We make equipment for linear machine axes and sell it through machinery dealers. Builders of small machine tools ask them for a ready servo motor with planetary gearbox and pinion, which bolts to a carriage and drives it along a fixed rack. The axis is horizontal. It starts and stops all shift in coolant mist at 0 to 40 °C, and must still know its position after a night without power.

The host's amplifier supplies 400 V three-phase and 5 V, and its cable holds a 3.6 V cell for position sensing. The amplifier also guards the winding against overload and provides the safety stop. The host's guard covers pinion and rack, which must be oiled from the host's central line.

Dealers stock motors and gearboxes separately. A motor must be changeable at the machine with hand tools, without touching the gear oil. A gearbox may go to the dealer's workshop.

| Subject | Target or limit |
|---|---|
| Volume | 3,000 a year |
| Works cost | 950 euros at most |
| Rating | 850 W, ratio exactly 10:1 |
| Force at the rack | 1,450 N continuous, 2,500 N at every start, 4,200 N rarely |
| Travel speed | at least 0.9 m/s |
| Lost motion at the pinion | 5 arc minutes at most |
| Length, mass | 360 mm, 13 kg at most |
| Protection | IP65 |
| Motor face | 130 square, pilot 110 × 6, four 9 mm holes on a 145 circle; keyed shaft 19 × 40, ending 58 from the face |
| Gearbox face | 76 square, pilot 70, four 6.6 mm holes on an 85 circle; keyed shaft 22 × 36, ending 56 from the face |
| Carriage | six M8 screws, two rows 155 apart at 40 pitch, open between the rows |
| Rack | module 2.5, 20° pressure angle, 10° helix; its middle 23.5 mm beyond the carriage face |
| Oil line | 4 mm tube, 1 bar |

The designer's answer:

**From rack force to motor torque**

The pinion's size trades speed against torque. With a motor that reaches 3,000 rpm, the output turns at 300 rpm. A pinion of 22 teeth has a pitch diameter of 55.8 mm and gives 0.88 m/s, which is too slow. One of 28 teeth needs 149 N m for 4,200 N. I take 25 teeth: 63.5 mm, 1.0 m/s and 134 N m at peak. At 97 percent efficiency the motor must then give 13.8 N m at peak. Its rated 850 W at 1,500 rpm is 5.4 N m, or about 1,650 N at the rack.

**One gear stage inside a 75 mm waist**

The standard gearbox face limits the gears. Its M6 screws sit 42.5 mm from the axis and are put in from behind. Their heads are 10 across flats, so the housing may reach out only 37.5 mm where they pass. Inside that waist of 75 go 2.5 mm of housing and a ring gear with a pitch diameter of 64.8.

Two stages would allow a larger sun, but they need a second set of planets, pins and needles, and each mesh adds lost motion. One stage with 12 teeth on the sun and 108 on the ring gives 1 + 108/12 = 10. Three planets of 47 teeth run 18.1 mm from the axis. Four would collide, since their centres would be 25.6 apart and they are 29.4 across.

Helical teeth would run more quietly. Straight ones let the ring be broached in one pass, which serves the cost aim. The ring is tempered 42CrMo4, pressed 0.1 mm tight into a C45 housing with retaining compound. In an aluminium housing, 60 K of warming would take away half of that fit.

**The sun is the narrowest point**

A ratio of 10 leaves the sun a pitch diameter of only 7.2 mm. Cut without profile shift, its root would be 5.7 mm and see 380 MPa of shear at peak. A shift of 0.75 gives a root of 6.6. The neck behind the teeth is 6.55 and sees 16 × 13,800 / (π × 6.55³) = 250 MPa.

Each planet takes 1,250 N from the sun. With even sharing the flanks see about 1,580 MPa at peak and 1,220 MPa at the regular 2,500 N. Uneven contact may raise the peak figure to about 2,000 MPa, an estimate still to be tested. Sun and planets are therefore case-hardened 16MnCr5, honed, and the sun's flanks are eased by 0.015 mm for its wind-up. The same rise puts 2,500 N at about 1,540 MPa, above the usual endurance limit of 1,500, so tooth life must be calculated.

**A carrier that is also the output shaft**

The carrier holds each planet pin at both ends and is one piece with the 22 mm shaft, so no joint between the two has to carry 134 N m. At the shaft's shoulder the tooth forces bend with about 107 N m. On the 21.6 mm section that is 108 MPa, with 68 MPa of torsion. A rounded undercut relieves this corner.

Two tapered roller bearings stand one on each side of the planets, with their cones against the carrier's cage. The opposite arrangement would support the pinion over a longer span, but would need a nut on the shaft. Here a shim behind the rear cup sets the preload.

**Motor and gearbox that come apart dry**

A coupling between two shafts set end to end would add at least the 36 mm by which they now overlap, and 362 mm is too long. Instead the motor shaft enters the slit, hollow end of the sun shaft, and a clamp hub closes on it. Its M6 screw at 14 N m pulls with about 11.7 kN. Even if the hub only pinches along two lines, it holds 2 × 0.1 × 11,700 × 9.5 mm = 22 N m, against 13.8.

The sun's bore is blind and a seal runs on its outside, so the oil stays in when the motor leaves. An elastic ring beside the sun's bearing gives way when the motor shaft grows. The adapter block is aluminium: in steel it would weigh 2.1 kg more and bring the unit to 13.6 kg.

**A short motor**

Twelve coils, each round one tooth, keep the winding's ends to about 10 mm; a distributed winding crosses over itself and stands out further. Ten magnets sit on the rotor. I estimate 1.7 N m per ampere, so 3.5 A covers the rated torque. 8.5 A gives 14.5 N m, only 5 percent above the peak, so saturation must still be checked. Cold copper loss is 3 × 3.5² × 1.28 Ω = 47 W. Epoxy carries the heat to the core and holds the wires.

The stator is shrunk 0.2 mm into the aluminium frame. At 150 °C the frame outgrows it by 0.18. Bore tolerance can take the 0.02 left (H7 allows 0.035), so a tighter fit must be worked out.

**Position through a power cut**

An absolute optical disc on the rear shaft end gives the angle. A magnet in its hub lets a chip count turns on the host's cell. Chip and read head aren't in the model yet. A shim of 1 to 2 mm, chosen on each motor, sets 1.0 mm between disc and read head. The axis is horizontal, so the motor has no holding brake.

**Plate, pinion and oil**

An aluminium plate 15 mm thick joins gearbox and carriage. Four 3 mm rings under it put the pinion's middle 23.5 mm from the carriage face, level with the rack's. The four plate screws hold 4 × 11,700 × 0.1 × 42.5 mm = 199 N m by friction, and the pilot takes the side force.

The pinion is induction-hardened 42CrMo4, shrunk 0.03 mm onto the shaft. At about 120 MPa and a friction of 0.12 the fit holds some 300 N m, and a key backs it up. At the loosest k6 in N6, 0.013 mm, it holds only 130 of the 134, so shafts and pinions must be paired. A bent copper tube brings oil to the teeth.

**Processes for 3,000 a year**

Front flange, rear bracket and encoder cap are die-cast in A380, with 1.5° of draft on most walls and 0.6 mm of stock on the main machined faces. Milling their ribs and hollows from solid would work against the cost aim. The frame is a sawn, bored extrusion, whose ribs carry fins and screw threads. Core sheets are stamped. Gears and shafts are turned, then hobbed, broached or ground where they run. Block and plate are simple enough to mill. Bearings, seals, sockets and screws are bought.

**Cables, assembly and service**

Four leads run from the power socket: three to a keyed plug on the winding's board, one to an earth screw. Seven thin leads join the encoder socket to its board, with enough length to lift the cap. No cable crosses a turning joint.

The planets go into the carrier with their needles and washers, and the pins follow. The carrier enters the housing from the rear, then the cover, the oil and the sun shaft. The motor is built separately and slid in, and plate, pinion and oil tube follow. To change the motor, the fitter unplugs it, opens the plug in the block and pushes the carriage up to 20 mm, until the clamp screw shows. He slackens it and removes four screws.

**Check against the brief**

- Ratio: met, 10 exactly.
- 850 W and 1,450 N continuous: to be tested; 1,650 N calculated, and the winding's temperature decides.
- 2,500 N at every start: to be calculated and tested, with the flanks' contact.
- 4,200 N: to be tested, and for rare use only. The sun's flanks are the weak spot, and the sums count on the honed relief.
- Speed: met, 1.0 m/s.
- Lost motion: not yet met. Tooth play gives (0.02 + 0.02) / 2 / 18.1, or 3.8 arc minutes, before bearing play. The 1.2 left allow 0.006 mm at the planet pins, less than usual needle play, so tooth or needle play must be reduced.
- Position after a night without power: to be tested; the turn counter draws about 0.02 mA from the host's cell.
- Length: met, 326 mm.
- Mass: met, 11.5 kg estimated.
- IP65 and 0 to 40 °C: to be tested. The block's joints are plain metal; motor and gearbox each rely on their own shaft seal behind them.
- Motor face, gearbox face, carriage and oil line: met, drawn to the table's sizes, with shafts ending at 58 and 56 mm.
- Rack: module, angles and 23.5 mm met; the left-hand pinion needs a right-hand rack, which the buyer must confirm.
- Motor change: met. A gearbox change is workshop work, because the plate can't pass over the shrunk pinion.
- Works cost at 3,000 a year: not costed. The castings, the extrusion and the broached ring serve it.

Two more points stay open. The winding has no temperature sensor and depends on the amplifier's overload model, to be set from the heat test. The encoder's 1.0 mm gap must be confirmed for the read head before boards and hubs are ordered.

design.py (build123d, millimetres) builds the pieces and their assembly, and ends with product, the parts list, where each made piece names the folder of its shop programs. Its other words: bodies: what moves as one, the first standing still; joins: how the copies of a body hold; joints: a tree, each at 0 in the pose drawn; couples: gears, screws, belts and cables; cables: drawn only; order: each copy with the way it comes from, and how far; show: about six seconds of the product at work; stands: false if it is held, hung or bolted down; mounted: what a wall, door or bench holds; part_of: the larger machine; in_place: wound, tied or threaded where it sits; yearly: how many are made in a year; spec: the ratings, loads, sizes and flows of such a product; drives: what moves each axis. Part 1 of 3:

FILE: design.py
"""Rack-and-pinion servo drive: an 850 W servo motor, a 10:1 planetary gearbox, a mounting plate and a helical pinion."""
import math

from build123d import *

# Every piece has the unit's axis as its z. A name that ends in _Z is a station on that axis, from the motor's face toward the pinion.

# ---- Fits, edges and holes
LEAD_IN = 0.5
SLIP = 0.02  # comes off a shaft or spigot that is pushed in by hand
SPIGOT_PLAY, CLOSE_FIT = 0.05, 0.01  # come off a large spigot, and off a seat that centres gears
TIGHT, TAPER_TIGHT = 0.01, 0.03  # interference of a ball bearing's inner ring, and of both rings of a tapered bearing
RELIEF_W, RELIEF_DEPTH = 1.5, 0.3  # run-out beside a ground shoulder
DRAFT, CAST_STOCK = 1.5, 0.6
DRILL_POINT = 140
PITCH = {3: 0.5, 4: 0.7, 5: 0.8, 6: 1, 8: 1.25, 18: 1.5}
CORE = {3: 2.5, 4: 3.3, 5: 4.2, 6: 5, 8: 6.8, 18: 16.5}
CLEAR = {3: 3.4, 4: 4.5, 5: 5.5, 6: 6.6, 8: 9}
GASKET_T, GASKET_GAP, SPRING_WASHER_T = 1, 0.8, 0.5

# ---- Motor flange: the servo standard of 130 square, pilot 110 h7, four holes of 9 on a circle of 145
MOTOR_SQ, MOTOR_CORNER, MOTOR_L = 130, 22, 137
FLANGE_T = 12
MOTOR_PILOT_D, MOTOR_PILOT_H, MOTOR_PCD = 110, 6, 145
NOTCH_DEPTH = 7.5
CAST_WALL = 4
FRONT_ROOM_D, FRONT_ROOM_Z, REAR_ROOM_D = 114, -10.5, 116  # room for the potted coil ends
CORNER_POCKET_R, CORNER_PIN_Y = 62.5, 56
FRONT_BEARING = (25, 52, 15)  # 6205
FRONT_BEARING_Z = -16
FRONT_HUB_D, FRONT_HUB_Z = 61, -20
FRONT_CLIP = (55, 2, 2.15)  # DIN 472: groove diameter, thickness, groove width
MOTOR_SEAL = (25, 40, 5)

# ---- Motor frame
FRAME_Z, FRAME_L = -18, 46
FRAME_D, FRAME_FLAT = 127, 64.5
RIB_X, RIB_W = 33, 12
FIN_GROOVE_W, FIN_GROOVE_DEPTH, FLUTE_DEPTH, GROOVE_SPACING = 3, 7, 1.2, 5
FRAME_SCREW = (RIB_X, 59)
FRAME_THREAD = 17
FRONT_SEAT_D, REAR_SEAT_D, SEAT_DEPTH = 118, 120.5, 3.8  # the front seat leaves a shoulder for the stator
SPIGOT_H, SEAT_EDGE = 3.6, 0.3  # each end shield is centred over 3
FRAME_ORING, ORING_GROOVE_D, ORING_GROOVE_DEPTH = (121, 1.5), 125, 1.15  # in the end shields' faces

# ---- Rear bracket
BRACKET_Z, BRACKET_L = FRAME_Z - FRAME_L, 37
BRACKET_END_D = 114
SHELF_T, LUG_T = 5, 11
FIN_COUNT, SIDE_FINS, FIN_PITCH, FIN_FIRST, FIN_TIP_R = 11, 9, 5.8, 23, 61
FIN_ROOT_W, FIN_END_W, FIN_L = 3.3, 1.5, 35
BOX_W, BOX_X, BOX_BORE_D, POWER_Z = 36, 81.5, 27, -83
BOX_BLEND_R, BRACKET_EDGE = 4, 3
REAR_BEARING = (20, 47, 14)  # 6204
REAR_BEARING_Z = -94
WAVE_H = 2  # fitted height of the preload washer
REAR_HUB_D, REAR_HUB_H, REAR_HOLE_D = 56, 14, 24
INNER_BOSS_D, EARTH_BOSS_D, BOSS_H = 6.5, 8, 12
EARTH_AT, EARTH_H = (40, -20), 15

# ---- Sockets: MS3102 shell 18 for the power, a ten-pin round socket for the encoder
POWER_FLANGE, POWER_HOLES, POWER_SHELL_D, POWER_END_X = 35, 27, 28.6, 104
SIGNAL_FLANGE, SIGNAL_HOLES, SIGNAL_SHELL_D, SIGNAL_END_X = 25, 18.3, 17, 51.5
SOCKET_FLANGE_T, POWER_THREAD, SIGNAL_THREAD = 3, 7.5, 5.5

# ---- Encoder and its cap
REAR_Z = BRACKET_Z - BRACKET_L
CAP_L = MOTOR_L + REAR_Z
CAP_D, CAP_WALL, CAP_EDGE, CAP_BLENDS = 79.5, 2.5, 3, (8, 1)
CAP_SCREW_R, CAP_SCREW_ANGLE, BOSS_D, CAP_BOSS_H = 43, 60, 9, 19
GASKET_BORE_D, GASKET_GROOVE = 73, (69.6, CAP_D + 0.4)  # the cap seats on metal, over a gasket in a groove
CAP_GASKET_T, GASKET_GROOVE_DEPTH = 2, 1.55  # thin sheet in a deep groove is still squeezed 0.15
CAP_BOX_X, SIGNAL_Y, SIGNAL_Z, CAP_BOX_BORE_D = 42, -18.5, -124.5, 17.5
STANDOFF_R, STANDOFF_H = 29, 12
BOARD_T, ENCODER_BOARD_D = 1.6, 66
ENCODER_BOARD_Z = REAR_Z - STANDOFF_H - BOARD_T
DISC, DISC_TRACK_R = (11.6, 26, 1), 10.7
TURN_MAGNET = (10, 2)  # in the hub's bore, for the turn counter
MAGNET_SINK, MAGNET_CLEAR = 0.6, 0.8  # the magnet lies back from the Hall latch, and clear of the shaft's end with the thinnest shim
READ_HEAD_H, READ_GAP = 0.9, 1  # the read head's height, and the air between it and the disc
DISC_Z = ENCODER_BOARD_Z + BOARD_T + READ_HEAD_H + READ_GAP
ENCODER_SHIM = (11, 17, 1.5)  # DIN 988: sets the read gap from behind the hub; its bore clears the radius at the stub's shoulder
STUB_SHOULDER_Z, SET_SCREW_Z, ENCODER_COLLAR_D = -99, -104, 21
ENCODER_HUB_L, SET_SCREW_H = STUB_SHOULDER_Z - ENCODER_SHIM[2] - DISC_Z, SET_SCREW_Z - DISC_Z
HEADER_AT = (-12, 0)

# ---- Stator and rotor: twelve coils, ten poles
SHEET_T, SHEETS = 0.5, 75
STACK_L = SHEET_T * SHEETS
STACK_FRONT_Z = FRAME_Z - SEAT_DEPTH
STACK_Z = STACK_FRONT_Z - STACK_L
STATOR_D, STATOR_BORE_D, SHRINK_FIT = 120, 72, 0.2
SLOTS, TOOTH_W, SLOT_MOUTH, SHOE_X, YOKE_X = 12, 11, 3, 38.5, 52.5
FILM_T, CUFF_H, LINER_LIP = 0.25, 1.5, 3  # slot liners and phase separators
SADDLE_H, SADDLE_R, BOBBIN_H, CHEEK_T = 2.5, 1, 10, 1.6
COIL_X0, COIL_X1, END_PACKING, LEAD_TAIL = SHOE_X + FILM_T, YOKE_X - FILM_T, 0.85, 0.6
COIL_LEADS, WIRE_D, COIL_TURNS, COIL_OHMS = (42, 48.5), 0.56, 74, 0.32  # two wires in hand, 7 A/mm2; 43 percent copper in the slot leaves room for the winding needle
SEPARATOR_R, SEPARATOR_W, SEPARATOR_L = 38, 15.8, STACK_L + 2 * BOBBIN_H - 1
RESIN_D, RESIN_BORE_D, RESIN_COVER = 112, 72.6, 1
WIRING_D, WIRING_BORE_D = 110, 64
WIRING_Z = STACK_Z - BOBBIN_H - BOARD_T
PHASE_PINS, PHASE_PITCH, PHASE_R, PHASE_ANGLE = "WUV", 5.7, 43, 165  # the header lies across the motor from the socket, so that the leads have slack
POLES, MAGNET_ANGLE, MAGNET_T, BAND_T = 10, 30, 2.7, 0.25
ROTOR_D, ROTOR_BORE_D, KNURL_FIT = 65, 32, 0.06
END_RING_D, END_RING_T = 46, 4

# ---- Motor shaft: 19 h6 by 40, ending 58 from the face, keyway 5, end thread M5
MOTOR_SHAFT_D, MOTOR_SHAFT_Z, MOTOR_SHAFT_L = 19, 58, 40
MOTOR_KEY, MOTOR_KEY_Z = (5, 3, 25), 42
STUB_D, STUB_FLAT = 10, 4.5

# ---- Adapter block
BLOCK_SQ, BLOCK_T, BLOCK_CORNER = 120, 45, 7.5
BLOCK_RECESS, BLOCK_POCKET_D, BLOCK_POCKET, BLOCK_BORE_D = 7, 98, 14, 60
BLOCK_SCREW_Z, BLOCK_SCREW_SINK_D = 34, 9.5
BLOCK_THREAD, RECESS_D = 20, MOTOR_PILOT_D + 0.06  # F8 for the motor's standard pilot
CLAMP_X, CLAMP_Z = 16, 29.5
PLUG_HEAD_D, PLUG_HEAD_T, PLUG_SINK_D, PLUG_L = 23, 4, 24.5, 12
ACCESS_D = 11.5

# ---- Gear housing: flange 76 square with four holes of 6.6 on a circle of 85, pilot 70 g6
COVER_T, BARREL_D = 14, 90
HOUSING_Z = BLOCK_T + COVER_T
BARREL_L, FLARE_L, FLARE_R, WAIST_D, WAIST_L, NECK_D, NECK_START = 15, 21.5, 19, 75, 42, 70, 52
GEAR_FLANGE_SQ, GEAR_FLANGE_D, GEAR_FLANGE_T, GEAR_PCD = 76, 100, 7, 85
HOUSING_FACE, PILOT_D, PILOT_L = 66, 70, 18
HOUSING_L = HOUSING_FACE + PILOT_L
FACE_Z = HOUSING_Z + HOUSING_FACE
COVER_SPIGOT_D, COVER_NOSE_L, COVER_PCD, COVER_THREAD = 71, 7.5, 80, 11.5
COVER_ORING, COVER_GROOVE_W, COVER_GROOVE_AT = (68, 2), 2.65, 18
COVER_SINK_D, COVER_SINK = 7.5, 6

# ---- Planetary stage: 1 + 108 / 12 = 10
# The ring is a piece of its own and the teeth are straight, because inner teeth are broached straight through
MODULE, PRESSURE_ANGLE, SUN_TEETH, PLANET_TEETH, RING_TEETH, PLANETS = 0.6, 20, 12, 47, 108, 3
RATIO = 1 + RING_TEETH / SUN_TEETH
ORBIT_R, SUN_SHIFT = 18.1, 0.75  # the shift gives the sun a thick root; the planet's and the ring's follow from it
BACKLASH = 0.01  # 0.02 a mesh is under 4 minutes of arc at the output
# Sun and planets are honed after hardening, and the sun's flanks are eased on a parabola, 0.015 at the neck's end, to make up for its wind-up; drawn and cut straight
SUN_D, SUN_LEAD = 9, 1  # the tips are cut back to a land of 0.3
RING_D, RING_L, RING_TIP_D, RING_RELIEF_D = 70, 25.5, 63.5, 66.6
RING_FIT, RING_CLOSURE = 0.1, 0.055  # u6 in H6; the fit closes the ring, so its teeth are broached larger by the closure
GEAR_Z, GEAR_W = 84, 18
THRUST_WASHER = (10, 24, 1)  # AS 1024
NEEDLES = (10, 13, 16)  # K 10 x 13 x 16
END_FLOAT, WASHER_SEAT_D, WASHER_SINK, PLANET_EDGE = 0.2, 24.1, 0.7, 0.3
PLANET_W = GEAR_W - 2 * (THRUST_WASHER[2] - WASHER_SINK) - END_FLOAT
PIN_D, PIN_L, PIN_FIT, PIN_THREAD, PIN_MOUTH_D = NEEDLES[0], 32, 0.02, 5, 10.8
CAGE_D, WINDOW_W, WINDOW_R, CARRIER_BORE_D = 60, 35, 4, 16
REAR_TAPER, CARRIER_Z = (25, 47, 15, 11.5), 64  # 32005 X: bore, outside, width, width of the cup
FRONT_TAPER, FRONT_TAPER_Z = (40, 62, 15, 12), 117  # 32908
OUTPUT_SEAL = (38, 62, 7)
OUTPUT_SEAL_Z = HOUSING_Z + HOUSING_L - LEAD_IN - OUTPUT_SEAL[2]

# ---- Input shaft
INPUT_BEARING, INPUT_SEAL = (25, 47, 12), (25, 47, 7)  # 6005
COVER_CLIP = (49.5, 1.75, 1.85)  # DIN 472
SUN_CLIP = (23.9, 1.2, 1.3)  # DIN 471
SHIM, ELASTIC_RING, ELASTIC_GAP = (41, 47, 1), (43, 2), 1.75
CUP_CLIP_Z = CARRIER_Z - SHIM[2] - COVER_CLIP[1]
INPUT_BEARING_Z = CUP_CLIP_Z - ELASTIC_GAP - INPUT_BEARING[2]
SUN_Z, SLEEVE_D, SUN_BORE_L, SUN_COLLAR_D = 22, 24, 37, 29
SUN_SHANK_D, SUN_NECK_D, SUN_NECK_L, NECK_RAMP, NECK_RADII = 10, 6.55, 9.5, 30, (4, 6)  # the slim shank lets the sun settle between the planets
HUB_D, HUB_W, HUB_SEAT_Y, HUB_SINK_D, SLIT_W = 50, 14, 12, 11, 1.5
DOG_SCREW, DOG, DOG_HOLE_D, DOG_CLEAR = (4, 12), (2.5, 2), 2.7, 0.2  # ISO 4028: keeps the slack hub on its sleeve, slit over slit
BALANCE_D, BALANCE_R, BALANCE_ANGLES = 6, 18.5, (140, 190)  # two holes across from the slit balance the hub with its screws in

# ---- Output: shaft 22 by 36, ending 56 from the flange, key 6 (DIN 6885), end thread M8
SHOULDER_Z = FACE_Z + 20
OUTPUT_D, OUTPUT_L, OUTPUT_THREAD = 22, 36, 19
OUTPUT_KEY, OUTPUT_KEY_Z, HUB_KEYWAY_R = (6, 3.5, 28), 165.5, 13.8
OUTPUT_SEAT_D, PINION_BORE_D = OUTPUT_D + 0.01, OUTPUT_D - 0.02  # k6 in N6: the fit alone holds twice the peak torque
UNDERCUT_R, UNDERCUT_DEPTH, UNDERCUT_W, UNDERCUT_RAMP = 1.2, 0.2, 2.5, 15  # DIN 509 form E at the shoulder, where the rack bends the shaft most
SPACER_D, SPACER_T = 45, 6
SPACER_MOUTH = 1  # clears the undercut's radius either way round
PINION_Z = SHOULDER_Z + SPACER_T
PINION_MODULE, PINION_TEETH, PINION_HELIX, PINION_SHIFT, PINION_W, PINION_BACKLASH = 2.5, 25, -10, 0.5, 31, 0.05
PINION_PITCH_D = PINION_MODULE * PINION_TEETH / math.cos(math.radians(PINION_HELIX))
PINION_D = PINION_PITCH_D + 2 * PINION_MODULE * (1 + PINION_SHIFT)
PINION_EDGE = 0.6
PINION_TWIST = math.degrees(2 * PINION_W * math.tan(math.radians(PINION_HELIX)) / PINION_PITCH_D)
RETAINER_D, RETAINER_T, RETAINER_SINK_D, HEAD_RIM = 30, 7, 17.92, 0.7  # countersink for ISO 10642 M8, whose head ends in a rim

# ---- Mounting plate and oil line
PLATE_L, PLATE_W, PLATE_T, PLATE_GAP = 180, 100, 15, 3
PLATE_Z = FACE_Z + PLATE_GAP
MOUNT_X, MOUNT_Y = 77.5, 40
JACK_Y, JACK_EDGE, JACK_THREAD = 7, 5, 7
DISTANCE_D = 14  # rings fill the gap between plate and flange under each screw
OIL_X, OIL_Y = 21, -44
FITTING_AF, FITTING_H, FITTING_SOCKET, FITTING_NOSE = 8, 8.5, 6, 1.3
TUBE_D, TUBE_WALL, TUBE_RISE, TUBE_BEND_R, TUBE_REACH, TUBE_AIM = 4, 0.75, 10, 13, 3, 75  # aimed at the pitch circle
TUBE_Z = PLATE_Z + PLATE_T + FITTING_H - FITTING_SOCKET

UP = (Align.CENTER, Align.CENTER, Align.MIN)
DOWN = (Align.CENTER, Align.CENTER, Align.MAX)


# ---- Sketches that several pieces use
def polar(r, angle):
    return (r * math.cos(math.radians(angle)), r * math.sin(math.radians(angle)))


def section(*corners):
    """Half a round piece, to revolve about z. A corner is (r, z), or (r, z, radius) if it is rounded."""
    with BuildSketch(Plane.XZ) as half:
        Polygon(*[c[:2] for c in corners], align=None)
        for r, z, radius in (c for c in corners if len(c) == 3):
            fillet(half.vertices().sort_by_distance((r, z, 0))[0], radius)
    return half.sketch


def band(d0, d1, z, width):
    """The section of a ring or a groove between two diameters."""
    return section((d0 / 2, z), (d1 / 2, z), (d1 / 2, z + width), (d0 / 2, z + width))


def point_length(d):
    return d / 2 / math.tan(math.radians(DRILL_POINT / 2))


def drill_depth(size, thread):
    return thread + 3 * PITCH[size]


def tapped_hole(size, thread):
    """A blind tapped hole that runs down from z = 0, with its core hole and the drill's point."""
    deep, core = drill_depth(size, thread), CORE[size]
    with BuildPart() as hole:
        revolve(section((0, 0), (size / 2, 0), (size / 2, -thread), (core / 2, -thread), (core / 2, -deep), (0, -deep - point_length(core))), Axis.Z)
    return hole.part


def flank(module, teeth, shift, thinning, tip_r, root_r, helix=0):
    """One involute flank from root to tip, as (radius, degrees from the tooth's middle)."""
    normal, lean = math.radians(PRESSURE_ANGLE), math.cos(math.radians(helix))
    pressure, pitch_r = math.atan(math.tan(normal) / lean), module * teeth / lean / 2
    base_r = pitch_r * math.cos(pressure)
    half = (math.pi / 2 + 2 * shift * math.tan(normal)) / teeth - thinning / 2 / pitch_r + math.tan(pressure) - pressure
    first, last = (math.sqrt(max((r / base_r) ** 2 - 1, 0)) for r in (root_r, tip_r))
    rolls = [first + (last - first) * k / 4 for k in range(5)]
    return [(base_r * math.hypot(1, t), math.degrees(half - t + math.atan(t))) for t in rolls]


def gear_outline(module, teeth, shift, thinning, helix=0):
    """A hobbed wheel with a tooth on +x: involute flanks and filleted roots."""
    pitch_r, step = module * teeth / math.cos(math.radians(helix)) / 2, 360 / teeth
    tip_r, root_r = pitch_r + module * (shift + 1), pitch_r + module * (shift - 1.25)
    side = flank(module, teeth, shift, thinning, tip_r, root_r + 0.3 * module, helix)
    (foot_r, foot), tip, width = side[0], side[-1][1], math.degrees(0.3 * module / root_r)
    corner = [(foot_r, foot), (root_r + 0.09 * module, foot + width / 3), (root_r, foot + width)]
    with BuildSketch() as wheel:
        with BuildLine():
            for a in (k * step for k in range(teeth)):
                Spline(*[polar(r, a - w) for r, w in side])
                ThreePointArc(polar(tip_r, a - tip), polar(tip_r, a), polar(tip_r, a + tip))
                Spline(*[polar(r, a + w) for r, w in reversed(side)])
                ThreePointArc(*[polar(r, a + w) for r, w in corner])
                Line(polar(root_r, a + foot + width), polar(root_r, a + step - foot - width))
                ThreePointArc(*[polar(r, a + step - w) for r, w in reversed(corner)])
        make_face()
    return wheel.sketch


def mesh_shift(teeth):
    """The sum of the shifts that sets two wheels with this sum of teeth ORBIT_R apart; in a ring, both are differences."""
    normal = math.radians(PRESSURE_ANGLE)
    working = math.acos(MODULE * teeth / 2 * math.cos(normal) / ORBIT_R)
    return teeth * (math.tan(working) - working - math.tan(normal) + normal) / 2 / math.tan(normal)


PLANET_SHIFT = mesh_shift(SUN_TEETH + PLANET_TEETH) - SUN_SHIFT
RING_SHIFT = PLANET_SHIFT + mesh_shift(RING_TEETH - PLANET_TEETH)


def ring_corners():
    """The outline of the ring gear's bore before it is pressed in, with a gap on +x."""
    root_r, step = MODULE * (RING_TEETH / 2 + 1.25 + RING_SHIFT), 360 / RING_TEETH
    side = flank(MODULE, RING_TEETH, RING_SHIFT, -BACKLASH, root_r, RING_TIP_D / 2 - 0.1)
    gap = [(r, -w) for r, w in side] + side[::-1]
    return [polar(r + RING_CLOSURE / 2, k * step + w) for k in range(RING_TEETH) for r, w in gap]


def keyway(key, shaft_d, z):
    """The outline of a round-ended keyway on its floor, on the +x side of a shaft."""
    width, depth, length = key
    with BuildSketch(Plane.YZ.offset(shaft_d / 2 - depth)) as seat:
        with Locations((0, z)):
            SlotOverall(length, width, rotation=90)
    return seat.sketch


# ---- Motor housing
FLANGE_SECTION = [
    (MOTOR_SEAL[1] / 2 + LEAD_IN, MOTOR_PILOT_H), (MOTOR_SEAL[1] / 2, MOTOR_PILOT_H - LEAD_IN),
    (MOTOR_SEAL[1] / 2, FRONT_BEARING_Z + FRONT_BEARING[2]), (FRONT_BEARING[1] / 2, FRONT_BEARING_Z + FRONT_BEARING[2]),
    (FRONT_BEARING[1] / 2, FRONT_HUB_Z + LEAD_IN), (FRONT_BEARING[1] / 2 + LEAD_IN, FRONT_HUB_Z)]
FLANGE_PILOT = [((MOTOR_PILOT_D - SLIP) / 2 - LEAD_IN, MOTOR_PILOT_H), ((MOTOR_PILOT_D - SLIP) / 2, MOTOR_PILOT_H - LEAD_IN), ((MOTOR_PILOT_D - SLIP) / 2, 0)]


def spigot(seat_d):
    """The turned side of a spigot, from its end to the joint face."""
    r = (seat_d - SPIGOT_PLAY) / 2
    return [(r - SEAT_EDGE, SPIGOT_H), (r, SPIGOT_H - SEAT_EDGE), (r, 0)]


def cast_spigot(seat_d, z, way):
    """The section of a spigot as cast, on a face at z that looks along way."""
    r = seat_d / 2 + CAST_STOCK
    return section((0, z), (r + 0.1, z), (r, z + way * SPIGOT_H), (0, z + way * SPIGOT_H))


def flange_casting():
    """The front flange as it leaves the die, which parts at the back of the square."""
    floor, neck, pilot = MOTOR_PILOT_H - CAST_WALL, CAST_STOCK - FRAME_Z - FLANGE_T, MOTOR_PILOT_D / 2 + CAST_STOCK
    seal, seat, shoulder = MOTOR_SEAL[1] / 2 - CAST_STOCK, FRONT_BEARING[1] / 2 - CAST_STOCK, FRONT_BEARING_Z + FRONT_BEARING[2] - CAST_STOCK
    with BuildPart() as casting:
        with BuildSketch(Plane.XY.offset(-FLANGE_T)):
            RectangleRounded(MOTOR_SQ, MOTOR_SQ, MOTOR_CORNER)
        extrude(amount=FLANGE_T + CAST_STOCK, taper=DRAFT)
        revolve(section((0, 0), (pilot + 0.2, 0), (pilot, MOTOR_PILOT_H), (0, MOTOR_PILOT_H)), Axis.Z)
        # Neck and pads that meet the frame and its ribs
        with BuildSketch(Plane.XY.offset(-FLANGE_T)):
            Circle(FRAME_D / 2 + 0.2)
        extrude(amount=-neck, taper=DRAFT)
        with BuildSketch(Plane.XY.offset(-FLANGE_T)):
            with PolarLocations(0, 4), Locations((-RIB_X, MOTOR_SQ / 2 - 10), (RIB_X, MOTOR_SQ / 2 - 10)):
                RectangleRounded(RIB_W + 0.3, 20, 1)
        extrude(amount=-neck, taper=DRAFT)
        revolve(cast_spigot(FRONT_SEAT_D, FRAME_Z, -1), Axis.Z)
        # Room for the coil ends round the bearing hub, with eight ribs
        room, step = FRONT_ROOM_D / 2, MOTOR_PILOT_D / 2 - CAST_WALL
        revolve(section((0, FRAME_Z - SPIGOT_H), (0, FRONT_HUB_Z), (FRONT_HUB_D / 2 - 0.5, FRONT_HUB_Z), (FRONT_HUB_D / 2 + 0.5, floor, 2), (step - 0.4, floor, 2),
                        (step, -CAST_WALL, 2), (room - 0.4, FRONT_ROOM_Z, 2), (room, FRAME_Z - SPIGOT_H)), Axis.Z, mode=Mode.SUBTRACT)
        with BuildSketch(Plane.XY.offset(floor + 1)):
            with PolarLocations((FRONT_HUB_D / 2 + step) / 2, 8):
                Rectangle(step - FRONT_HUB_D / 2 + 6, CAST_WALL)
        extrude(amount=-floor - 1 - CAST_WALL, taper=2 * DRAFT)
        revolve(section((0, MOTOR_PILOT_H), (seal + 0.2, MOTOR_PILOT_H), (seal - 0.1, shoulder), (seat - 0.4, shoulder, 1), (seat + 0.2, FRONT_HUB_Z), (0, FRONT_HUB_Z)), Axis.Z, mode=Mode.SUBTRACT)
        # A notch on each side takes the head of a frame screw
        with BuildSketch(Plane.XY.offset(-NOTCH_DEPTH)):
            with PolarLocations(0, 4), Locations((RIB_X, FRAME_SCREW[1] + RIB_W / 2)):
                SlotCenterToCenter(RIB_W, RIB_W - 0.4, rotation=90)
        extrude(amount=NOTCH_DEPTH + 1, taper=-2 * DRAFT, mode=Mode.SUBTRACT)
        with BuildSketch(Plane.XY.offset(CAST_STOCK)):  # pockets thin the corners under the adapter block
            (x0, y0), (x1, y1) = polar(CORNER_POCKET_R, 25), polar(CORNER_POCKET_R, 40)
            with PolarLocations(0, 4):
                Polygon((x0, y0), (x0, y1 + 2.5), (x1, y1), align=None)
            offset(amount=3)
            with PolarLocations(CORNER_POCKET_R, 4, 50):
                Circle(3.5)
            with PolarLocations(0, 4):
                with Locations((-3, BLOCK_SQ / 2 - 1.8)):
                    SlotOverall(38, 3.2)
                with Locations((RIB_X - RIB_W + 0.5, CORNER_PIN_Y), (RIB_X + RIB_W - 1.5, CORNER_PIN_Y + 1)):
                    Circle(2.8)
        extrude(amount=CAST_WALL - FLANGE_T - CAST_STOCK, taper=2 * DRAFT, mode=Mode.SUBTRACT)
        with Locations((0, 0, FRAME_Z + 3)), PolarLocations(0, 4), Locations((-RIB_X, CORNER_PIN_Y)):
            Cone(2.2, 2.8, FLANGE_T - 4, align=UP, mode=Mode.SUBTRACT)
        # Cored for the drills
        with Locations((0, 0, FRAME_Z - CAST_STOCK)), PolarLocations(0, 4), Locations(FRAME_SCREW):
            Cone(CLEAR[6] / 2 - 0.6, CLEAR[6] / 2 - 0.25, FLANGE_T, align=UP, mode=Mode.SUBTRACT)
        with Locations((0, 0, -FLANGE_T)), PolarLocations(MOTOR_PCD / 2, 4, 45):
            Cone(CLEAR[8] / 2 - 0.8, CLEAR[8] / 2 - 0.3, FLANGE_T + CAST_STOCK, align=UP, mode=Mode.SUBTRACT)
    return casting.part


def make_front_flange():
    """The motor's face is z = 0."""
    with BuildPart() as flange:
        add(flange_casting())
        revolve(section(*FLANGE_PILOT, (MOTOR_SQ, 0), (MOTOR_SQ, MOTOR_PILOT_H)), Axis.Z, mode=Mode.SUBTRACT)
        revolve(section(*[(r, FRAME_Z - h) for r, h in spigot(FRONT_SEAT_D)], (MOTOR_SQ, FRAME_Z), (MOTOR_SQ, FRAME_Z - SPIGOT_H)), Axis.Z, mode=Mode.SUBTRACT)
        revolve(band(FRAME_ORING[0], ORING_GROOVE_D, FRAME_Z, ORING_GROOVE_DEPTH), Axis.Z, mode=Mode.SUBTRACT)
        # Seal bore, bearing seat and circlip groove
        revolve(section((0, MOTOR_PILOT_H), *FLANGE_SECTION, (0, FRONT_HUB_Z)), Axis.Z, mode=Mode.SUBTRACT)
        revolve(band(FRONT_BEARING[0], FRONT_CLIP[0], FRONT_BEARING_Z - FRONT_CLIP[2], FRONT_CLIP[2]), Axis.Z, mode=Mode.SUBTRACT)
        with PolarLocations(0, 4), Locations(FRAME_SCREW):
            Hole(CLEAR[6] / 2)
        with PolarLocations(MOTOR_PCD / 2, 4, 45):
            Hole(CLEAR[8] / 2)
    return flange.part


def frame_profile():
    """The extruded section: a tube with flat corners, four finned ribs and four fluted ribs for the screws."""
    edge, root = MOTOR_SQ / 2, RIB_X + RIB_W / 2
    with BuildSketch() as profile:
        Circle(FRAME_D / 2)
        with PolarLocations(0, 4):
            Polygon((root, root), (FRAME_FLAT * math.sqrt(2) - root, root), (root, FRAME_FLAT * math.sqrt(2) - root), align=None)
            with Locations((-RIB_X, edge - 10), (RIB_X, edge - 10)):
                Rectangle(RIB_W, 20)
            with Locations((-RIB_X, edge)), GridLocations(GROOVE_SPACING, 0, 2, 1):
                SlotOverall(2 * FIN_GROOVE_DEPTH, FIN_GROOVE_W, rotation=90, mode=Mode.SUBTRACT)
            with Locations((RIB_X, edge + FIN_GROOVE_W / 2 - FLUTE_DEPTH)), GridLocations(GROOVE_SPACING, 0, 2, 1):
                Circle(FIN_GROOVE_W / 2, mode=Mode.SUBTRACT)
        fillet(profile.vertices().filter_by(lambda v: max(abs(v.X), abs(v.Y)) > edge - 0.01), 0.5)
    return profile.sketch


FRAME_BORE = [(REAR_SEAT_D / 2 + SEAT_EDGE, 0), (REAR_SEAT_D / 2, SEAT_EDGE), (REAR_SEAT_D / 2, SEAT_DEPTH), (STATOR_D / 2, SEAT_DEPTH + LEAD_IN),
              (STATOR_D / 2, FRAME_L - SEAT_DEPTH), (FRONT_SEAT_D / 2, FRAME_L - SEAT_DEPTH), (FRONT_SEAT_D / 2, FRAME_L - SEAT_EDGE), (FRONT_SEAT_D / 2 + SEAT_EDGE, FRAME_L)]


def make_frame():
    """The rear face is z = 0. Both seats get their last cut from the stator's bore, once the stator has swelled the frame; drawn and cut at size"""
    with BuildPart() as frame:
        extrude(frame_profile(), FRAME_L)
        revolve(section((0, 0), *FRAME_BORE, (0, FRAME_L)), Axis.Z, mode=Mode.SUBTRACT)
        with PolarLocations(0, 4), Locations(Pos(*FRAME_SCREW, FRAME_L), Pos(*FRAME_SCREW, 0) * Rot(180, 0, 0)):
            add(tapped_hole(6, FRAME_THREAD), mode=Mode.SUBTRACT)
    return frame.part


REAR_SEAT_FLOOR = REAR_BEARING_Z - WAVE_H - BRACKET_Z
BRACKET_BORE = [(REAR_BEARING[1] / 2 + LEAD_IN, -REAR_HUB_H), (REAR_BEARING[1] / 2, -REAR_HUB_H - LEAD_IN), (REAR_BEARING[1] / 2, REAR_SEAT_FLOOR),
                (REAR_HOLE_D / 2, REAR_SEAT_FLOOR), (REAR_HOLE_D / 2, -BRACKET_L)]
BRACKET_THREAD, EARTH_THREAD = 8, 8.5
BOX_HOLE = (BOX_BORE_D + 2, 10.8, 32)  # width, corner radius and depth
POWER_FACE = Plane((BOX_X, 0, POWER_Z - BRACKET_Z), x_dir=(0, 1, 0), z_dir=(1, 0, 0))


def bracket_room():
    """The section of the hollow round the rear bearing's hub."""
    floor = CAST_WALL - BRACKET_L
    return section((0, SPIGOT_H), (0, -REAR_HUB_H), (REAR_HUB_D / 2 - 0.5, -REAR_HUB_H), (REAR_HUB_D / 2 + 0.5, floor, 2), (BRACKET_END_D / 2 - 3.5, floor, 3),
                   (REAR_ROOM_D / 2 - 0.6, -BRACKET_L / 2, 20), (REAR_ROOM_D / 2, SPIGOT_H))


def bracket_fin(x, root_z, root_y):
    """A fin on the +y side: it falls from its root to a circle round the bracket's end."""
    with BuildPart() as fin:
        for z, width, tip in ((root_z, FIN_ROOT_W, root_y), (-FIN_L, FIN_END_W, math.sqrt(FIN_TIP_R ** 2 - x ** 2))):
            with BuildSketch(Plane.XY.offset(z)):
                with Locations((x, tip - 10)):
                    Rectangle(width, 20)
        loft()
    return fin.part


def socket_core(face, size, corner, depth, proud):
    """The tapered, well-rounded hole behind a socket's face, from proud outside it to depth inside."""
    flare = proud * math.tan(math.radians(DRAFT))
    with BuildPart() as core:
        with BuildSketch(face.offset(proud)):
            RectangleRounded(size + 2 * flare, size + 2 * flare, corner + flare)
        extrude(amount=-proud - depth, taper=DRAFT)
    return core.part


def bracket_casting():
    """The rear bracket as it leaves the die: a finned cone, with the power socket's box on +x."""
    edge, floor, back, parting = MOTOR_SQ / 2, CAST_WALL - BRACKET_L, -BRACKET_L - CAST_STOCK, Plane.XY.offset(CAST_STOCK)
    seat, hole = REAR_BEARING[1] / 2 - CAST_STOCK, REAR_HOLE_D / 2 - CAST_STOCK
    with BuildPart() as casting:
        revolve(section((0, CAST_STOCK), (edge - 0.2, CAST_STOCK), (BRACKET_END_D / 2, back), (0, back)), Axis.Z)
        with BuildSketch(parting):  # the socket box blends into the cone
            with Locations((BOX_X + 2 * CAST_STOCK - 17, 0)):
                Rectangle(34, BOX_W + 0.4)
        extrude(amount=back - CAST_STOCK, taper=1)
        fillet(casting.edges().filter_by(lambda e: e.bounding_box().size.Z > BRACKET_L and BRACKET_END_D / 3 < e.center().X < edge and abs(e.center().Y) > 1), BOX_BLEND_R)
        fillet(casting.faces().sort_by(Axis.Z)[0].edges().filter_by(lambda e: e.center().X < BOX_X - 1), BRACKET_EDGE)
        revolve(cast_spigot(REAR_SEAT_D, 0, 1), Axis.Z)
        with BuildSketch(parting):  # a lug for each frame screw
            with PolarLocations(0, 4), Locations((RIB_X, edge - 10)):
                RectangleRounded(RIB_W, 20, 2)
        extrude(amount=-LUG_T - CAST_STOCK, taper=DRAFT)
        shelf = RIB_X + RIB_W / 2 + FIN_FIRST + 2
        with BuildSketch(parting):  # shelves carry the fins above and below; on the other two sides a pad closes the finned rib
            with PolarLocations(0, 2), Locations((shelf / 2 - RIB_X - RIB_W / 2, edge - 10)):
                RectangleRounded(shelf, 20, 1)
            with PolarLocations(0, 2), Locations((edge - 10, RIB_X)):
                RectangleRounded(20, RIB_W, 1)
        extrude(amount=-SHELF_T - CAST_STOCK, taper=DRAFT)
        fins = [FIN_FIRST - k * FIN_PITCH for k in range(FIN_COUNT)]
        with PolarLocations(0, 2):
            add([bracket_fin(x, -SHELF_T, edge - 0.4) for x in fins])
        with Locations(Rot(0, 0, 90)):
            add([bracket_fin(x, 0, math.sqrt((edge - 0.8) ** 2 - x ** 2)) for x in fins[:SIDE_FINS]])
        revolve(bracket_room(), Axis.Z, mode=Mode.SUBTRACT)
        add(socket_core(POWER_FACE, *BOX_HOLE, 2), mode=Mode.SUBTRACT)
        with Locations((0, 0, CAST_STOCK)), PolarLocations(0, 4), Locations(FRAME_SCREW):  # cored for the drill
            Cone(CLEAR[6] / 2 - 0.6, CLEAR[6] / 2 - 0.25, LUG_T + CAST_STOCK, align=DOWN, mode=Mode.SUBTRACT)
        # Ribs and bosses for the encoder, its cap and the earth screw
        with BuildSketch(Plane.XY.offset(floor - 1)):
            with PolarLocations((REAR_HUB_D + BRACKET_END_D) / 4 - 2, 3, CAP_SCREW_ANGLE):
                Rectangle((BRACKET_END_D - REAR_HUB_D) / 2, CAST_WALL)
        extrude(amount=BOSS_H - 2, taper=2 * DRAFT)
        with Locations((0, 0, floor - 1)):
            for r in (STANDOFF_R, CAP_SCREW_R):
                with PolarLocations(r, 3, CAP_SCREW_ANGLE):
                    Cone(INNER_BOSS_D / 2 + 0.4, INNER_BOSS_D / 2, BOSS_H, align=UP)
            with Locations(EARTH_AT):
                Cone(EARTH_BOSS_D / 2 + 0.3, EARTH_BOSS_D / 2, EARTH_H - CAST_WALL + 1, align=UP)
        revolve(section((0, -REAR_HUB_H), (seat + 0.2, -REAR_HUB_H), (seat - 0.4, REAR_SEAT_FLOOR + CAST_STOCK, 1), (hole - 0.1, REAR_SEAT_FLOOR + CAST_STOCK),
                        (hole + 0.2, back), (0, back)), Axis.Z, mode=Mode.SUBTRACT)
    return casting.part


def make_rear_bracket():
    """The frame's end is z = 0."""
    with BuildPart() as bracket:
        add(bracket_casting())
        revolve(section(*spigot(REAR_SEAT_D), (MOTOR_SQ, 0), (MOTOR_SQ, SPIGOT_H)), Axis.Z, mode=Mode.SUBTRACT)
        revolve(band(FRAME_ORING[0], ORING_GROOVE_D, -ORING_GROOVE_DEPTH, ORING_GROOVE_DEPTH), Axis.Z, mode=Mode.SUBTRACT)
        split(bisect_by=Plane.XY.offset(-BRACKET_L), keep=Keep.TOP)
        split(bisect_by=POWER_FACE, keep=Keep.BOTTOM)
        revolve(section((0, -REAR_HUB_H), *BRACKET_BORE, (0, -BRACKET_L)), Axis.Z, mode=Mode.SUBTRACT)  # bearing seat
        revolve(band(*GASKET_GROOVE, -BRACKET_L, GASKET_GROOVE_DEPTH), Axis.Z, mode=Mode.SUBTRACT)
        with PolarLocations(0, 4), Locations(FRAME_SCREW):
            Hole(CLEAR[6] / 2, LUG_T)
        for r in (STANDOFF_R, CAP_SCREW_R):
            with PolarLocations(r, 3, CAP_SCREW_ANGLE), Locations(Pos(0, 0, -BRACKET_L) * Rot(180, 0, 0)):
                add(tapped_hole(3, BRACKET_THREAD), mode=Mode.SUBTRACT)
        with Locations((*EARTH_AT, EARTH_H - BRACKET_L)):
            add(tapped_hole(4, EARTH_THREAD), mode=Mode.SUBTRACT)
        with Locations(POWER_FACE), GridLocations(POWER_HOLES, POWER_HOLES, 2, 2):
            add(tapped_hole(3, POWER_THREAD), mode=Mode.SUBTRACT)
    return bracket.part


SIGNAL_FACE = Plane((CAP_BOX_X, SIGNAL_Y, SIGNAL_Z - REAR_Z), x_dir=(0, 1, 0), z_dir=(1, 0, 0))
CAP_LEAN = CAP_L * math.tan(math.radians(DRAFT))
CAP_BOX_TOP, CAP_BOX_W, CAP_BOX_DEPTH = SIGNAL_Z - REAR_Z + SIGNAL_FLANGE / 2, SIGNAL_FLANGE + 1, 28
CAP_BOX_HOLE = (CAP_BOX_BORE_D, 7.5, 24)


def cap_room():
    inner = CAP_D / 2 - CAP_WALL
    return section((0, 0), (inner, 0), (inner - CAP_LEAN, CAP_WALL - CAP_L, 1.5), (0, CAP_WALL - CAP_L))


def cap_casting():
    """The encoder cap as it leaves the die; a slide forms the socket's face, its hole and the top of its box."""
    with BuildPart() as casting:
        revolve(section((0, 0), (CAP_D / 2, 0), (CAP_D / 2 - CAP_LEAN, -CAP_L), (0, -CAP_L)), Axis.Z)
        with BuildSketch(Plane.YZ.offset(CAP_BOX_X)):
            with Locations((SIGNAL_Y, CAP_BOX_TOP)):
                Trapezoid(CAP_BOX_W, CAP_BOX_W + 1, 89, rotation=180, align=(Align.CENTER, Align.MIN))
        extrude(amount=CAP_BOX_DEPTH, dir=(-1, 0, 0.03))
        split(bisect_by=Plane.XY.offset(-CAP_L))
        for y, radius in zip((SIGNAL_Y - CAP_BOX_W / 2, SIGNAL_Y + CAP_BOX_W / 2), CAP_BLENDS):  # the box blends into the round
            fillet(casting.edges().sort_by_distance((math.sqrt((CAP_D / 2) ** 2 - y ** 2), y, CAP_BOX_TOP - CAP_BOX_W / 2))[0], radius)
        fillet(casting.faces().sort_by(Axis.Z)[0].edges().filter_by(lambda e: e.center().X < CAP_BOX_X - LEAD_IN), CAP_EDGE)
        with BuildSketch():
            with PolarLocations(CAP_SCREW_R - 2, 3, CAP_SCREW_ANGLE):
                SlotCenterToCenter(4, BOSS_D)
        extrude(amount=-CAP_BOSS_H, taper=DRAFT)
        revolve(cap_room(), Axis.Z, mode=Mode.SUBTRACT)
        with BuildSketch(Plane.XY.offset(CAP_WALL - CAP_L - 1)):  # pad behind the socket's inner screws
            with Locations((CAP_D / 2 - 4.3, SIGNAL_Y + SIGNAL_HOLES / 2 - 1)):
                RectangleRounded(4.8, 9, 1)
        extrude(amount=SIGNAL_FLANGE - 2, taper=DRAFT)
        add(socket_core(SIGNAL_FACE, *CAP_BOX_HOLE, 2), mode=Mode.SUBTRACT)
        extrude(casting.faces().sort_by(Axis.Z)[-1], CAST_STOCK)  # stock on the sealing face
    return casting.part


def make_encoder_cap():
    """Its rim is z = 0."""
    with BuildPart() as cap:
        add(cap_casting())
        split(bisect_by=Plane.XY, keep=Keep.BOTTOM)
        with PolarLocations(CAP_SCREW_R, 3, CAP_SCREW_ANGLE):
            Hole(CLEAR[3] / 2, CAP_BOSS_H)
        with Locations(SIGNAL_FACE), GridLocations(SIGNAL_HOLES, SIGNAL_HOLES, 2, 2):
            add(tapped_hole(3, SIGNAL_THREAD), mode=Mode.SUBTRACT)
    return cap.part


def make_cap_gasket():
    with BuildPart() as gasket:
        Cylinder(CAP_D / 2, CAP_GASKET_T, align=UP)
        Hole(GASKET_BORE_D / 2)
    return gasket.part


# ---- Stator
def slot_corners():
    """One half-closed slot, between the tooth on +x and the next."""
    half = 180 / SLOTS
    along = lambda x, y: (x * math.cos(math.radians(half)) - y * math.sin(math.radians(half)), x * math.sin(math.radians(half)) + y * math.cos(math.radians(half)))
    other = lambda x, y: polar(math.hypot(x, y), 2 * half - math.degrees(math.atan2(y, x)))
    side = [along(STATOR_BORE_D / 2 - 2, -SLOT_MOUTH / 2), along(STATOR_BORE_D / 2 + 1.3, -SLOT_MOUTH / 2), (SHOE_X, TOOTH_W / 2), (YOKE_X, TOOTH_W / 2)]
    return [*side, (YOKE_X, YOKE_X * math.tan(math.radians(half))), *[other(*p) for p in reversed(side)]]


def make_stator_lamination():
    with BuildPart() as lamination:
        with BuildSketch():
            Circle((STATOR_D + SHRINK_FIT) / 2)
            Circle(STATOR_BORE_D / 2, mode=Mode.SUBTRACT)
            with PolarLocations(0, SLOTS):
                Polygon(*slot_corners(), align=None, mode=Mode.SUBTRACT)
        extrude(amount=SHEET_T)
    return lamination.part


LINER_R = 1.5 * FILM_T  # to the middle of the film


def liner_path():
    """The middle of the film, from a lip on the tooth on +x along its flank and the yoke to a lip on the next tooth."""
    half, x0, x1, y = 180 / SLOTS, SHOE_X + FILM_T / 2, YOKE_X - FILM_T / 2, (TOOTH_W + FILM_T) / 2
    side = [(x0, y + LINER_LIP), (x0, y), (x1, y)]
    return [*side, (x1, x1 * math.tan(math.radians(half))), *[polar(math.hypot(*p), 2 * half - math.degrees(math.atan2(p[1], p[0]))) for p in reversed(side)]]


def make_slot_liner():
    """Creased film that lines a whole slot and stands out at both ends; the middle of the stack is z = 0."""
    with BuildPart() as liner:
        with BuildSketch():
            with BuildLine():
                FilletPolyline(*liner_path(), radius=LINER_R)
            trace(line_width=FILM_T)
        extrude(amount=STACK_L / 2 + CUFF_H, both=True)
    return liner.part


def make_phase_separator():
    """Stands in the middle of a slot that two phases share, as high as the coil ends."""
    with BuildPart() as separator:
        Box(SEPARATOR_W, SEPARATOR_L, FILM_T, align=UP)
    return separator.part


def coil_half_width(x):
    return x * math.tan(math.pi / SLOTS) - FILM_T / 2 / math.cos(math.pi / SLOTS)


def make_bobbin():
    """Half a bobbin: a saddle on the end of a tooth, with a cheek at each end; the liners' cuffs locate it. The stack's face is z = 0."""
    with BuildPart() as bobbin:
        with BuildSketch(Plane.YZ.offset(SHOE_X - CHEEK_T / 2)) as saddle:
            Rectangle(TOOTH_W, SADDLE_H, align=(Align.CENTER, Align.MIN))
            fillet(saddle.vertices().group_by(Axis.Y)[-1], SADDLE_R)
        extrude(amount=YOKE_X - SHOE_X + CHEEK_T)
        with BuildSketch():
            for x, way in ((SHOE_X, -1), (YOKE_X, 1)):
                with Locations((x + way * CHEEK_T / 2, 0)):
                    Rectangle(CHEEK_T, 2 * coil_half_width(x) - CHEEK_T)
        extrude(amount=BOBBIN_H, taper=1)
    return bobbin.part

def make_coil():
    """The winding of one tooth, about the middle of the stack; both ends stand up through the wiring board."""
    half, reach = TOOTH_W / 2 + FILM_T, STACK_L / 2 + SADDLE_H
    with BuildPart() as coil:
        for x in (COIL_X0, COIL_X1):
            end = END_PACKING * (coil_half_width(x) - half)
            with BuildSketch(Plane.YZ.offset(x)):
                RectangleRounded(2 * coil_half_width(x), 2 * (reach + end), end + SADDLE_R)
        loft()
        with BuildSketch(Plane.YZ.offset(COIL_X0)):
            RectangleRounded(2 * half, 2 * reach, SADDLE_R)
        extrude(amount=COIL_X1 - COIL_X0, mode=Mode.SUBTRACT)
        with BuildSketch(Plane.XY.offset(-reach - LEAD_TAIL)):
            with Locations(*[(x, 0) for x in COIL_LEADS]):
                SlotOverall(2 * WIRE_D, WIRE_D)
        extrude(amount=SADDLE_H - BOBBIN_H - BOARD_T)
    return coil.part


TOOTH_ANGLES = [k * 360 / SLOTS for k in range(SLOTS)]
STACK_MID_Z = STACK_Z + STACK_L / 2
TOOTH_PLACES = [Pos(0, 0, STACK_MID_Z) * Rot(0, 0, a) for a in TOOTH_ANGLES]
BOBBIN_PLACES = [tooth * Rot(flip, 0, 0) * Pos(0, 0, STACK_L / 2) for tooth in TOOTH_PLACES for flip in (0, 180)]
SEPARATOR_PLACES = [tooth * Rot(0, 0, 180 / SLOTS) * Pos(SEPARATOR_R + SEPARATOR_W / 2, FILM_T / 2) * Rot(90, 0, 0) for tooth in TOOTH_PLACES[1::2]]


def make_potting():
    """Resin cast round the wound stator in a mould: it fills the slots, covers the coil ends and takes in the wiring board. The motor's face is z = 0."""
    front = STACK_FRONT_Z + BOBBIN_H + RESIN_COVER
    with BuildPart() as resin:
        revolve(section((RESIN_BORE_D / 2, WIRING_Z + BOARD_T), (WIRING_D / 2, WIRING_Z + BOARD_T), (WIRING_D / 2, WIRING_Z), (RESIN_D / 2, WIRING_Z),
                        (RESIN_D / 2, front, RESIN_COVER), (RESIN_BORE_D / 2, front)), Axis.Z)
        extrude(make_stator_lamination().faces().sort_by(Axis.Z)[0].moved(Pos(0, 0, STACK_Z)), STACK_L, dir=(0, 0, 1), mode=Mode.SUBTRACT)
        for places, piece in ((TOOTH_PLACES, make_slot_liner()), (BOBBIN_PLACES, make_bobbin()), (TOOTH_PLACES, make_coil()), (SEPARATOR_PLACES, make_phase_separator())):
            add([place * piece for place in places], mode=Mode.SUBTRACT)
    return resin.part


LEAD_HOLE_D, PHASE_HOLE_D = 1.4, 1.8
PHASE_RADII = {phase: PHASE_R + k * PHASE_PITCH for k, phase in enumerate(PHASE_PINS, -1)}


def make_wiring_board():
    with BuildPart() as board:
        with BuildSketch():
            Circle(WIRING_D / 2)
            Circle(WIRING_BORE_D / 2, mode=Mode.SUBTRACT)
            for r in COIL_LEADS:
                with PolarLocations(r, SLOTS):
                    Circle(LEAD_HOLE_D / 2, mode=Mode.SUBTRACT)
            with Locations(*[polar(r, PHASE_ANGLE) for r in PHASE_RADII.values()]):
                Circle(PHASE_HOLE_D / 2, mode=Mode.SUBTRACT)
        extrude(amount=BOARD_T)
    return board.part


# ---- Rotor
def journal(d, z0, z1):
    """A seat that starts with a lead-in at z0 and runs to z1."""
    return [(d / 2 - LEAD_IN, z0), (d / 2, z0 + math.copysign(LEAD_IN, z1 - z0)), (d / 2, z1)]


REAR_SHOULDER_Z, SHAFT_END_D = REAR_BEARING_Z + REAR_BEARING[2], MOTOR_SHAFT_D - CLOSE_FIT
SHAFT_COLLAR_D = 36
MOTOR_SHAFT_FRONT = [
    *journal(SHAFT_END_D, MOTOR_SHAFT_Z, MOTOR_SHAFT_Z - MOTOR_SHAFT_L), *journal(MOTOR_SEAL[0] - SLIP, MOTOR_SHAFT_Z - MOTOR_SHAFT_L, 0),
    ((FRONT_BEARING[0] + TIGHT) / 2, -1), ((FRONT_BEARING[0] + TIGHT) / 2, FRONT_BEARING_Z), *journal(31, FRONT_BEARING_Z, STACK_FRONT_Z + 2),
    (SHAFT_COLLAR_D / 2, STACK_FRONT_Z + 2), (SHAFT_COLLAR_D / 2, STACK_FRONT_Z)]
MOTOR_SHAFT_REAR = [
    *journal(STUB_D - SLIP, DISC_Z + MAGNET_SINK + TURN_MAGNET[1] + MAGNET_CLEAR, STUB_SHOULDER_Z), *journal(18, STUB_SHOULDER_Z, REAR_BEARING_Z - 1),
    *journal(REAR_BEARING[0] + TIGHT, REAR_BEARING_Z - 1, REAR_SHOULDER_Z), *journal(26, REAR_SHOULDER_Z, STACK_Z - END_RING_T - 1),
    *journal(ROTOR_BORE_D + KNURL_FIT, STACK_Z - END_RING_T - 1, STACK_FRONT_Z), (SHAFT_COLLAR_D / 2, STACK_FRONT_Z)]
MOTOR_SHAFT_RELIEFS = [(FRONT_BEARING[0], FRONT_BEARING_Z), (REAR_BEARING[0], REAR_SHOULDER_Z - RELIEF_W)]
MOTOR_END_THREAD = 12


def make_motor_shaft():
    """The motor's face is z = 0. The seat of the rotor stack is knurled."""
    with BuildPart() as shaft:
        revolve(section((0, MOTOR_SHAFT_Z), *MOTOR_SHAFT_FRONT, *MOTOR_SHAFT_REAR[-2::-1], (0, MOTOR_SHAFT_REAR[0][1])), Axis.Z)
        for d, z in MOTOR_SHAFT_RELIEFS:
            revolve(band(d - 2 * RELIEF_DEPTH, d + 1, z, RELIEF_W), Axis.Z, mode=Mode.SUBTRACT)
        extrude(keyway(MOTOR_KEY, MOTOR_SHAFT_D, MOTOR_KEY_Z), MOTOR_KEY[1], mode=Mode.SUBTRACT)
        with Locations((STUB_FLAT + 1, 0, SET_SCREW_Z)):
            Box(2, STUB_D, 5, mode=Mode.SUBTRACT)
        with Locations((0, 0, MOTOR_SHAFT_Z)):
            add(tapped_hole(5, MOTOR_END_THREAD), mode=Mode.SUBTRACT)
    return shaft.part


POLE_RIB_W, POLE_RIB_H, ROTOR_HOLE_D, ROTOR_HOLE_R, ROTOR_HOLES = 3, 0.8, 6, 24.5, 5


def rotor_outline():
    """A disc with a low rib between each two magnets."""
    with BuildSketch() as outline:
        Circle(ROTOR_D / 2)
        with PolarLocations(ROTOR_D / 2, POLES, 180 / POLES):
            Rectangle(2 * POLE_RIB_H, POLE_RIB_W)
    return outline.sketch


def make_rotor_lamination():
    with BuildPart() as lamination:
        extrude(rotor_outline(), SHEET_T)
        Hole(ROTOR_BORE_D / 2)
        with PolarLocations(ROTOR_HOLE_R, ROTOR_HOLES):
            Hole(ROTOR_HOLE_D / 2)
    return lamination.part


def ring_section(bore, outside, width, edge=LEAD_IN, mouth=None):
    """A plain ring with all four edges broken; mouth is a larger chamfer at both ends of its bore."""
    a, b, mouth = bore / 2, outside / 2, mouth or edge
    return section((a + mouth, 0), (b - edge, 0), (b, edge), (b, width - edge), (b - edge, width), (a + mouth, width), (a, width - mouth), (a, mouth))


def make_end_ring():
    """Holds the rotor stack against its collar; metal is taken off it when the rotor is balanced."""
    with BuildPart() as ring:
        revolve(ring_section(ROTOR_BORE_D, END_RING_D, END_RING_T), Axis.Z)
    return ring.part


def make_magnet():
    with BuildPart() as magnet:
        revolve(band(ROTOR_D + 0.04, ROTOR_D + 2 * MAGNET_T, 0, STACK_L).rotate(Axis.Z, -MAGNET_ANGLE / 2), Axis.Z, MAGNET_ANGLE)
    return magnet.part


def make_rotor_band():
    with BuildPart() as sleeve:
        revolve(band(ROTOR_D + 2 * MAGNET_T, ROTOR_D + 2 * (MAGNET_T + BAND_T), 0, STACK_L), Axis.Z)
    return sleeve.part


# ---- Encoder
ENCODER_HUB_OUTSIDE = [((DISC[0] - 0.05) / 2 - 0.3, 0), ((DISC[0] - 0.05) / 2, 0.3), ((DISC[0] - 0.05) / 2, DISC[2]), (ENCODER_COLLAR_D / 2, DISC[2]),
                       (ENCODER_COLLAR_D / 2, ENCODER_HUB_L - LEAD_IN), (ENCODER_COLLAR_D / 2 - LEAD_IN, ENCODER_HUB_L)]


def make_encoder_hub():
    with BuildPart() as hub:
        revolve(section((STUB_D / 2, 0), *ENCODER_HUB_OUTSIDE, (STUB_D / 2 + LEAD_IN, ENCODER_HUB_L), (STUB_D / 2, ENCODER_HUB_L - LEAD_IN)), Axis.Z)
        with Locations(Plane.YZ), Locations((0, SET_SCREW_H)):
            Cylinder(3 / 2, ENCODER_COLLAR_D, align=UP, mode=Mode.SUBTRACT)
    return hub.part


def make_code_disc():
    with BuildPart() as disc:
        revolve(band(DISC[0], DISC[1], 0, DISC[2]), Axis.Z)
    return disc.part


def make_turn_magnet():
    with BuildPart() as magnet:
        Cylinder((TURN_MAGNET[0] - 0.05) / 2, TURN_MAGNET[1], align=UP)
    return magnet.part


BOARD_HOLE_D = 3.2


def make_encoder_board():
    """The read head and the chips face the disc; the header is on the back."""
    with BuildPart() as board:
        Cylinder(ENCODER_BOARD_D / 2, BOARD_T, align=UP)
        with PolarLocations(STANDOFF_R, 3, CAP_SCREW_ANGLE):
            Hole(BOARD_HOLE_D / 2)
    return board.part


# ---- Gearbox
def make_adapter_block():
    """The motor's face is z = 0."""
    with BuildPart() as block:
        with BuildSketch() as outline:
            Rectangle(BLOCK_SQ, BLOCK_SQ)
            chamfer(outline.vertices(), BLOCK_CORNER)
        extrude(amount=BLOCK_T)
        chamfer(block.edges().filter_by(Plane.XY), 0.4)
        revolve(section((0, 0), (RECESS_D / 2 + LEAD_IN, 0), (RECESS_D / 2, LEAD_IN), (RECESS_D / 2, BLOCK_RECESS), (BLOCK_POCKET_D / 2, BLOCK_RECESS),
                        (BLOCK_POCKET_D / 2, BLOCK_POCKET), (BLOCK_BORE_D / 2, BLOCK_POCKET), (BLOCK_BORE_D / 2, BLOCK_T - LEAD_IN),
                        (BLOCK_BORE_D / 2 + LEAD_IN, BLOCK_T), (0, BLOCK_T)), Axis.Z, mode=Mode.SUBTRACT)
        with PolarLocations(COVER_PCD / 2, 4, 45):
            Hole(CLEAR[5] / 2)
            Cylinder(BLOCK_SCREW_SINK_D / 2, BLOCK_SCREW_Z, align=UP, mode=Mode.SUBTRACT)
        with PolarLocations(MOTOR_PCD / 2, 4, 45), Locations(Rot(180, 0, 0)):
            add(tapped_hole(8, BLOCK_THREAD), mode=Mode.SUBTRACT)
        # The way to the clamp screw, closed by a plug M18 x 1.5
        with Locations(Pos(CLAMP_X, -BLOCK_SQ / 2, CLAMP_Z) * Rot(90, 0, 0)):
            Cylinder(PLUG_SINK_D / 2, PLUG_HEAD_T, align=DOWN, mode=Mode.SUBTRACT)
            add(tapped_hole(18, PLUG_HEAD_T + PLUG_L + 2.5), mode=Mode.SUBTRACT)
            Cylinder(ACCESS_D / 2, BLOCK_SQ / 2 - 15, align=DOWN, mode=Mode.SUBTRACT)
    return block.part


COVER_END = CARRIER_Z + REAR_TAPER[3] - BLOCK_T
COVER_REAR = [*journal(BLOCK_BORE_D - SPIGOT_PLAY, -COVER_NOSE_L, 0), *journal(BARREL_D, 0, COVER_T - LEAD_IN)]
COVER_FRONT = [*journal(COVER_SPIGOT_D - CLOSE_FIT, COVER_END, COVER_T), *journal(BARREL_D, COVER_T, LEAD_IN)]
REAR_CUP_SEAT_D = REAR_TAPER[1] - 0.05  # still tight when the aluminium is warm
COVER_BORE = [(REAR_CUP_SEAT_D / 2 + LEAD_IN, COVER_END), (REAR_CUP_SEAT_D / 2, COVER_END - LEAD_IN), (REAR_CUP_SEAT_D / 2, CUP_CLIP_Z - BLOCK_T + 1),
              (INPUT_BEARING[1] / 2, CUP_CLIP_Z - BLOCK_T + 0.5)]
COVER_CLIP_GROOVES = [INPUT_BEARING_Z - COVER_CLIP[2] - BLOCK_T, CUP_CLIP_Z - BLOCK_T]


def make_input_cover():
    """The face that meets the block is z = 0. One bore takes the seal, the sun's bearing and the rear cup."""
    bore = INPUT_BEARING[1] / 2
    with BuildPart() as cover:
        revolve(section(*COVER_REAR, *COVER_FRONT[-3::-1], *COVER_BORE, (bore, LEAD_IN - COVER_NOSE_L), (bore + LEAD_IN, -COVER_NOSE_L)), Axis.Z)
        revolve(band(COVER_ORING[0], COVER_SPIGOT_D, COVER_GROOVE_AT, COVER_GROOVE_W), Axis.Z, mode=Mode.SUBTRACT)
        for z in COVER_CLIP_GROOVES:
            revolve(band(INPUT_BEARING[0], COVER_CLIP[0], z, COVER_CLIP[2]), Axis.Z, mode=Mode.SUBTRACT)
        with PolarLocations(COVER_PCD / 2, 4, 45):
            Hole(CLEAR[5] / 2)
        with PolarLocations(COVER_PCD / 2, 4):
            Hole(CLEAR[4] / 2)
            Cylinder(COVER_SINK_D / 2, COVER_SINK, align=UP, mode=Mode.SUBTRACT)
    return cover.part


RING_Z = GEAR_Z + GEAR_W - RING_L
RING_START, RING_END = RING_Z - HOUSING_Z, RING_Z + RING_L - HOUSING_Z
CUP_SHOULDER, SEAL_FLOOR, HOUSING_THROAT_D = FRONT_TAPER_Z + FRONT_TAPER[2] - HOUSING_Z, OUTPUT_SEAL_Z - HOUSING_Z, 57
